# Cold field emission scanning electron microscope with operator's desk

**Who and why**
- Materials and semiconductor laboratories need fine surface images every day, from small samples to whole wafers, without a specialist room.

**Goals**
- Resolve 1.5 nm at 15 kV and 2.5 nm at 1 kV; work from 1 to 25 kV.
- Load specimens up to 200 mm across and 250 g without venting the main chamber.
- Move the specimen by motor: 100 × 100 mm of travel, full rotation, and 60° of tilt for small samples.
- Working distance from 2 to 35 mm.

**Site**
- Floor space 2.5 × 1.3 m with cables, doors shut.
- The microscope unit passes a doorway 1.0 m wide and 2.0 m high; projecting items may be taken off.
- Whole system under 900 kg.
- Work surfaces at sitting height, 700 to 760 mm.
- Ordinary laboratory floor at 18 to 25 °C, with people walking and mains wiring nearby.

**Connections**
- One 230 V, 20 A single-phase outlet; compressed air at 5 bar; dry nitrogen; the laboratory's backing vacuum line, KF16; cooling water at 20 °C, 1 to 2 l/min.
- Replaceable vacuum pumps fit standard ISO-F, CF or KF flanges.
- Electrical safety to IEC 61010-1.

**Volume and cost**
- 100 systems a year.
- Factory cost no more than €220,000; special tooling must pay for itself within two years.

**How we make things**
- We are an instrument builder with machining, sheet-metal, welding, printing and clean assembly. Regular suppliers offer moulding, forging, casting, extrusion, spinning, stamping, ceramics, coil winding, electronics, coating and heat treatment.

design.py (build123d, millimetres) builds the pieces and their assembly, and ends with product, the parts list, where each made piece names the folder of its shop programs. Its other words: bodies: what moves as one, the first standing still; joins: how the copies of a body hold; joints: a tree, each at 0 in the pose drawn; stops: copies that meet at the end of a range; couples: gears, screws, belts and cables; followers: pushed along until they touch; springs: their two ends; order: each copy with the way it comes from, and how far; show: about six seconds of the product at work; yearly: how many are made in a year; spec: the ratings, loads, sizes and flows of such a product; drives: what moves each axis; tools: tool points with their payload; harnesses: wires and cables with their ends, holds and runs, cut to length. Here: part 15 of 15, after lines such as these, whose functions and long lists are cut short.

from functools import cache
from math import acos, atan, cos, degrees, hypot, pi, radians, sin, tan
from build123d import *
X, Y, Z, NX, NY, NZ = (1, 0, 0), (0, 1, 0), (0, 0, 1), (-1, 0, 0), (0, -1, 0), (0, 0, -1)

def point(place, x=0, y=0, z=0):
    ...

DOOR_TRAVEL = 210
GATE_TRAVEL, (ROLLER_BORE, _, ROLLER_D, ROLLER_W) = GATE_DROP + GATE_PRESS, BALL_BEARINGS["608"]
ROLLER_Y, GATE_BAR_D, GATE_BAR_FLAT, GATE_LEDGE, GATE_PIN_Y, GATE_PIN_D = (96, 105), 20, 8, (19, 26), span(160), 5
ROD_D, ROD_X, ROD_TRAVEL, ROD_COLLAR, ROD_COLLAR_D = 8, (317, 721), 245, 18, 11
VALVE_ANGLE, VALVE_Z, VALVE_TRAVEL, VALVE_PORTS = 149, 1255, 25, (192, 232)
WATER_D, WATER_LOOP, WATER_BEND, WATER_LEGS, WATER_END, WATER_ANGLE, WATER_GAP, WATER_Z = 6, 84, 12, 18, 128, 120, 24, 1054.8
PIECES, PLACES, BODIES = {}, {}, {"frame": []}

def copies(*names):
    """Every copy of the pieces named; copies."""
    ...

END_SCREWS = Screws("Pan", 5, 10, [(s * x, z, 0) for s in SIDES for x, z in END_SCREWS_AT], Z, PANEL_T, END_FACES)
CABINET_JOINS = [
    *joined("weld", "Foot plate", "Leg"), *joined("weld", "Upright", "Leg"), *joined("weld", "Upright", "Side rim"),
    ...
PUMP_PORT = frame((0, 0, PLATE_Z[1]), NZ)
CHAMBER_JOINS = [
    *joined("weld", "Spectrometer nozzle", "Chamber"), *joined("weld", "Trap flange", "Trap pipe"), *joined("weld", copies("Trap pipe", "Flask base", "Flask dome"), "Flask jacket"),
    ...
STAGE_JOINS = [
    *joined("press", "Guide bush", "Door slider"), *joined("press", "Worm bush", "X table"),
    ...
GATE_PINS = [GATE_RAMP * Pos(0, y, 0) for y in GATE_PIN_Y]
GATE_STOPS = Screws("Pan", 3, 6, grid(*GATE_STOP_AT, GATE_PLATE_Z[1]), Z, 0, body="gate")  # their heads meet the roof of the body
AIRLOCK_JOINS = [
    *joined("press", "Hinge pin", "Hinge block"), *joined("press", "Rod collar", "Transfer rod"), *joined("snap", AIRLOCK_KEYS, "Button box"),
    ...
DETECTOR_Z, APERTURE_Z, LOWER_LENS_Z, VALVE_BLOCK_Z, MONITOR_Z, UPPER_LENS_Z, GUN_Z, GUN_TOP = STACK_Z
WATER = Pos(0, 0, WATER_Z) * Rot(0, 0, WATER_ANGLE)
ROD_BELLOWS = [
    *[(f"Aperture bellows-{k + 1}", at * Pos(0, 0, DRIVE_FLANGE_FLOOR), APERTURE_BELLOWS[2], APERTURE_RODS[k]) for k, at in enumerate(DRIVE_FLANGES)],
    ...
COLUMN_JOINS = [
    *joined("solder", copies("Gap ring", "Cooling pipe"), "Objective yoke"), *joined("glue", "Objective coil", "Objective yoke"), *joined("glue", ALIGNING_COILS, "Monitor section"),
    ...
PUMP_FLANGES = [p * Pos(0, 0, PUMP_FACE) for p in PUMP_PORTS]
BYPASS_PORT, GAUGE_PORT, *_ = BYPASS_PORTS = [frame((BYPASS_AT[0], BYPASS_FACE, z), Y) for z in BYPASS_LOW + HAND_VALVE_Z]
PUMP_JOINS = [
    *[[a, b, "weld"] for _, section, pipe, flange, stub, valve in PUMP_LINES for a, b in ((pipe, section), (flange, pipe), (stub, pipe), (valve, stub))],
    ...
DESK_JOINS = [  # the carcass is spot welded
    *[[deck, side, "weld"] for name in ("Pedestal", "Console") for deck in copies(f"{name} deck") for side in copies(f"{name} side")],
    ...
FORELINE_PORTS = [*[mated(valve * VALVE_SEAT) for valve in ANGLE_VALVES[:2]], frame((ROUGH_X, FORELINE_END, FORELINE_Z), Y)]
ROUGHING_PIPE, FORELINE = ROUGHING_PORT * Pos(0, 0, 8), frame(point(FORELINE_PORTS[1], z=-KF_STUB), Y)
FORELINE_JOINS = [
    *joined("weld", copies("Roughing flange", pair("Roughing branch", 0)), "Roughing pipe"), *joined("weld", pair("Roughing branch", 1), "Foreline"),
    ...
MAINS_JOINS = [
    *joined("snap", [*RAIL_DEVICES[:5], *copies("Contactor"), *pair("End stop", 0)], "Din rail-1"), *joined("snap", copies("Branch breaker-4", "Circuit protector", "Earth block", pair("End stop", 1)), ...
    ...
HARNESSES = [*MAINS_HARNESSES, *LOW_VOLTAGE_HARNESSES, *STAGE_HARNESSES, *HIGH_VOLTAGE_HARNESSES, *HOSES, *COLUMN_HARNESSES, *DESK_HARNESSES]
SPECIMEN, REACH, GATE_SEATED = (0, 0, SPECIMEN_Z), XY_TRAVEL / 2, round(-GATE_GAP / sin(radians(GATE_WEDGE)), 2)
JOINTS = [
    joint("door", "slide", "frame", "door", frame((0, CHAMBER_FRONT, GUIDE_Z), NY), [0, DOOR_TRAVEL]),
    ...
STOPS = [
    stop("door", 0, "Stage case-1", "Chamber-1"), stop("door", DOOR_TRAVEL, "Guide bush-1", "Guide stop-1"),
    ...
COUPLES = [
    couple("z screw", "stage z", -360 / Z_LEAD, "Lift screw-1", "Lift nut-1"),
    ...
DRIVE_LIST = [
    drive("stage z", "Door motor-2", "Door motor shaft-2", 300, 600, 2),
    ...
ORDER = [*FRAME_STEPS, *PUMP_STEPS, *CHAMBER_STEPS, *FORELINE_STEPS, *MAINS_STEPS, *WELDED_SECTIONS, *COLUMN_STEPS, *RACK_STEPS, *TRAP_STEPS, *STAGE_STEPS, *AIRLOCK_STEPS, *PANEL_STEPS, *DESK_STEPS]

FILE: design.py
product = {
    "name": "Cold field emission scanning electron microscope",
    "yearly": 100,
    "pieces": PIECES,
    "bodies": BODIES,
    "joins": [*CABINET_JOINS, *CHAMBER_JOINS, *STAGE_JOINS, *AIRLOCK_JOINS, *COLUMN_JOINS, *PUMP_JOINS, *FORELINE_JOINS, *MAINS_JOINS, *DESK_JOINS],
    "joints": JOINTS,
    "stops": STOPS,
    "couples": COUPLES,
    "followers": [{"joint": "gate lift", "between": [GATE_STOPS.copies[0], "Gate body-1"], "toward": 1}],
    "springs": [
        *[{"copy": copy, "from": ["frame", point(at)], "to": [body, point(at, z=length)]} for copy, at, length, body in ROD_BELLOWS],
        *[{"copy": copy, "from": ["gate bar", point(at, z=GATE_BAR_FLAT)], "to": ["gate", point(at, z=GATE_LEDGE[0])]} for copy, at in zip(copies("Gate spring"), GATE_PINS)],
    ],
    "drives": DRIVE_LIST,
    "tools": [{"on": "Specimen stub-1", "at": SPECIMEN, "payload_kg": 0.3}],
    "harnesses": HARNESSES,
    "order": ORDER,
    "show": [
        {"move": {"airlock": 70}, "seconds": 0.7},
        {"move": {"airlock": 0, "stage x": REACH}, "seconds": 0.7},
        {"move": {"gate": -GATE_TRAVEL, "gun valve": -VALVE_TRAVEL}, "seconds": 0.4},
        {"move": {"rod.slide": ROD_TRAVEL}, "seconds": 0.6},
        {"move": {"rod.turn": -360}, "seconds": 0.3},
        {"move": {"rod.slide": 0}, "seconds": 0.6},
        {"move": {"gate": 0, "stage x": 0}, "seconds": 0.4},
        {"move": {"door": DOOR_TRAVEL}, "seconds": 0.7},
        {"move": {"stage y": -REACH, "stage x": 25, "stage z": -20, "rotation": 180}, "seconds": 0.8},
        {"move": {"tilt": 25, "stage x": 0, "stage z": 0}, "seconds": 0.7},
        {"move": {"tilt": 0, "stage y": 0, "rotation": 0}, "seconds": 0.5},
        {"move": {"door": 0}, "seconds": 0.6},
        {"move": {"gun valve": 0, "tilt": 45, "lower knob": -360}, "seconds": 0.5},
    ],
    "spec": {
        "grams": 750000,  # an estimate: 600 kg of column unit and 150 kg of desk, dry
        "volts": 230, "watts": 4000, "wafer": 200, "mbar": 1e-5, "bake_c": 150,
        "vacuum": ["Chamber-1", "Gun chamber-1", "Airlock box-1"],
        "hot": {"Aperture heater-1": 150},
        "flows": [
            {"of": "air", "bar": 1, "in": point(ROUGHING_PIPE, z=10), "out": point(FORELINE_PORTS[2], z=-5), "bore": 14},
            {"of": "water", "bar": 1, "in": point(WATER, WATER_END - 3, WATER_LEGS / 2), "out": point(WATER, WATER_END - 3, -WATER_LEGS / 2), "bore": 3.5},
        ],
        "mates": [
            ["Chamber floor-1", "ISO-F100 flange", point(PUMP_PORT), NZ],
            ["Gun chamber-1", "CF100 flange", [0, 0, GUN_TOP], Z],
            ["CF63 flange-1", "CF63 flange", point(PUMP_FLANGES[2]), Y],
            ["CF40 flange-1", "CF40 flange", point(PUMP_FLANGES[0]), Y],
            ["CF40 flange-2", "CF40 flange", point(PUMP_FLANGES[1]), Y],
            ["Bypass nozzle-1", "CF16 flange", point(BYPASS_PORT), Y],
            ["KF16 flange-6", "KF16 flange", point(FORELINE_PORTS[2]), Y],
        ],
    },
}
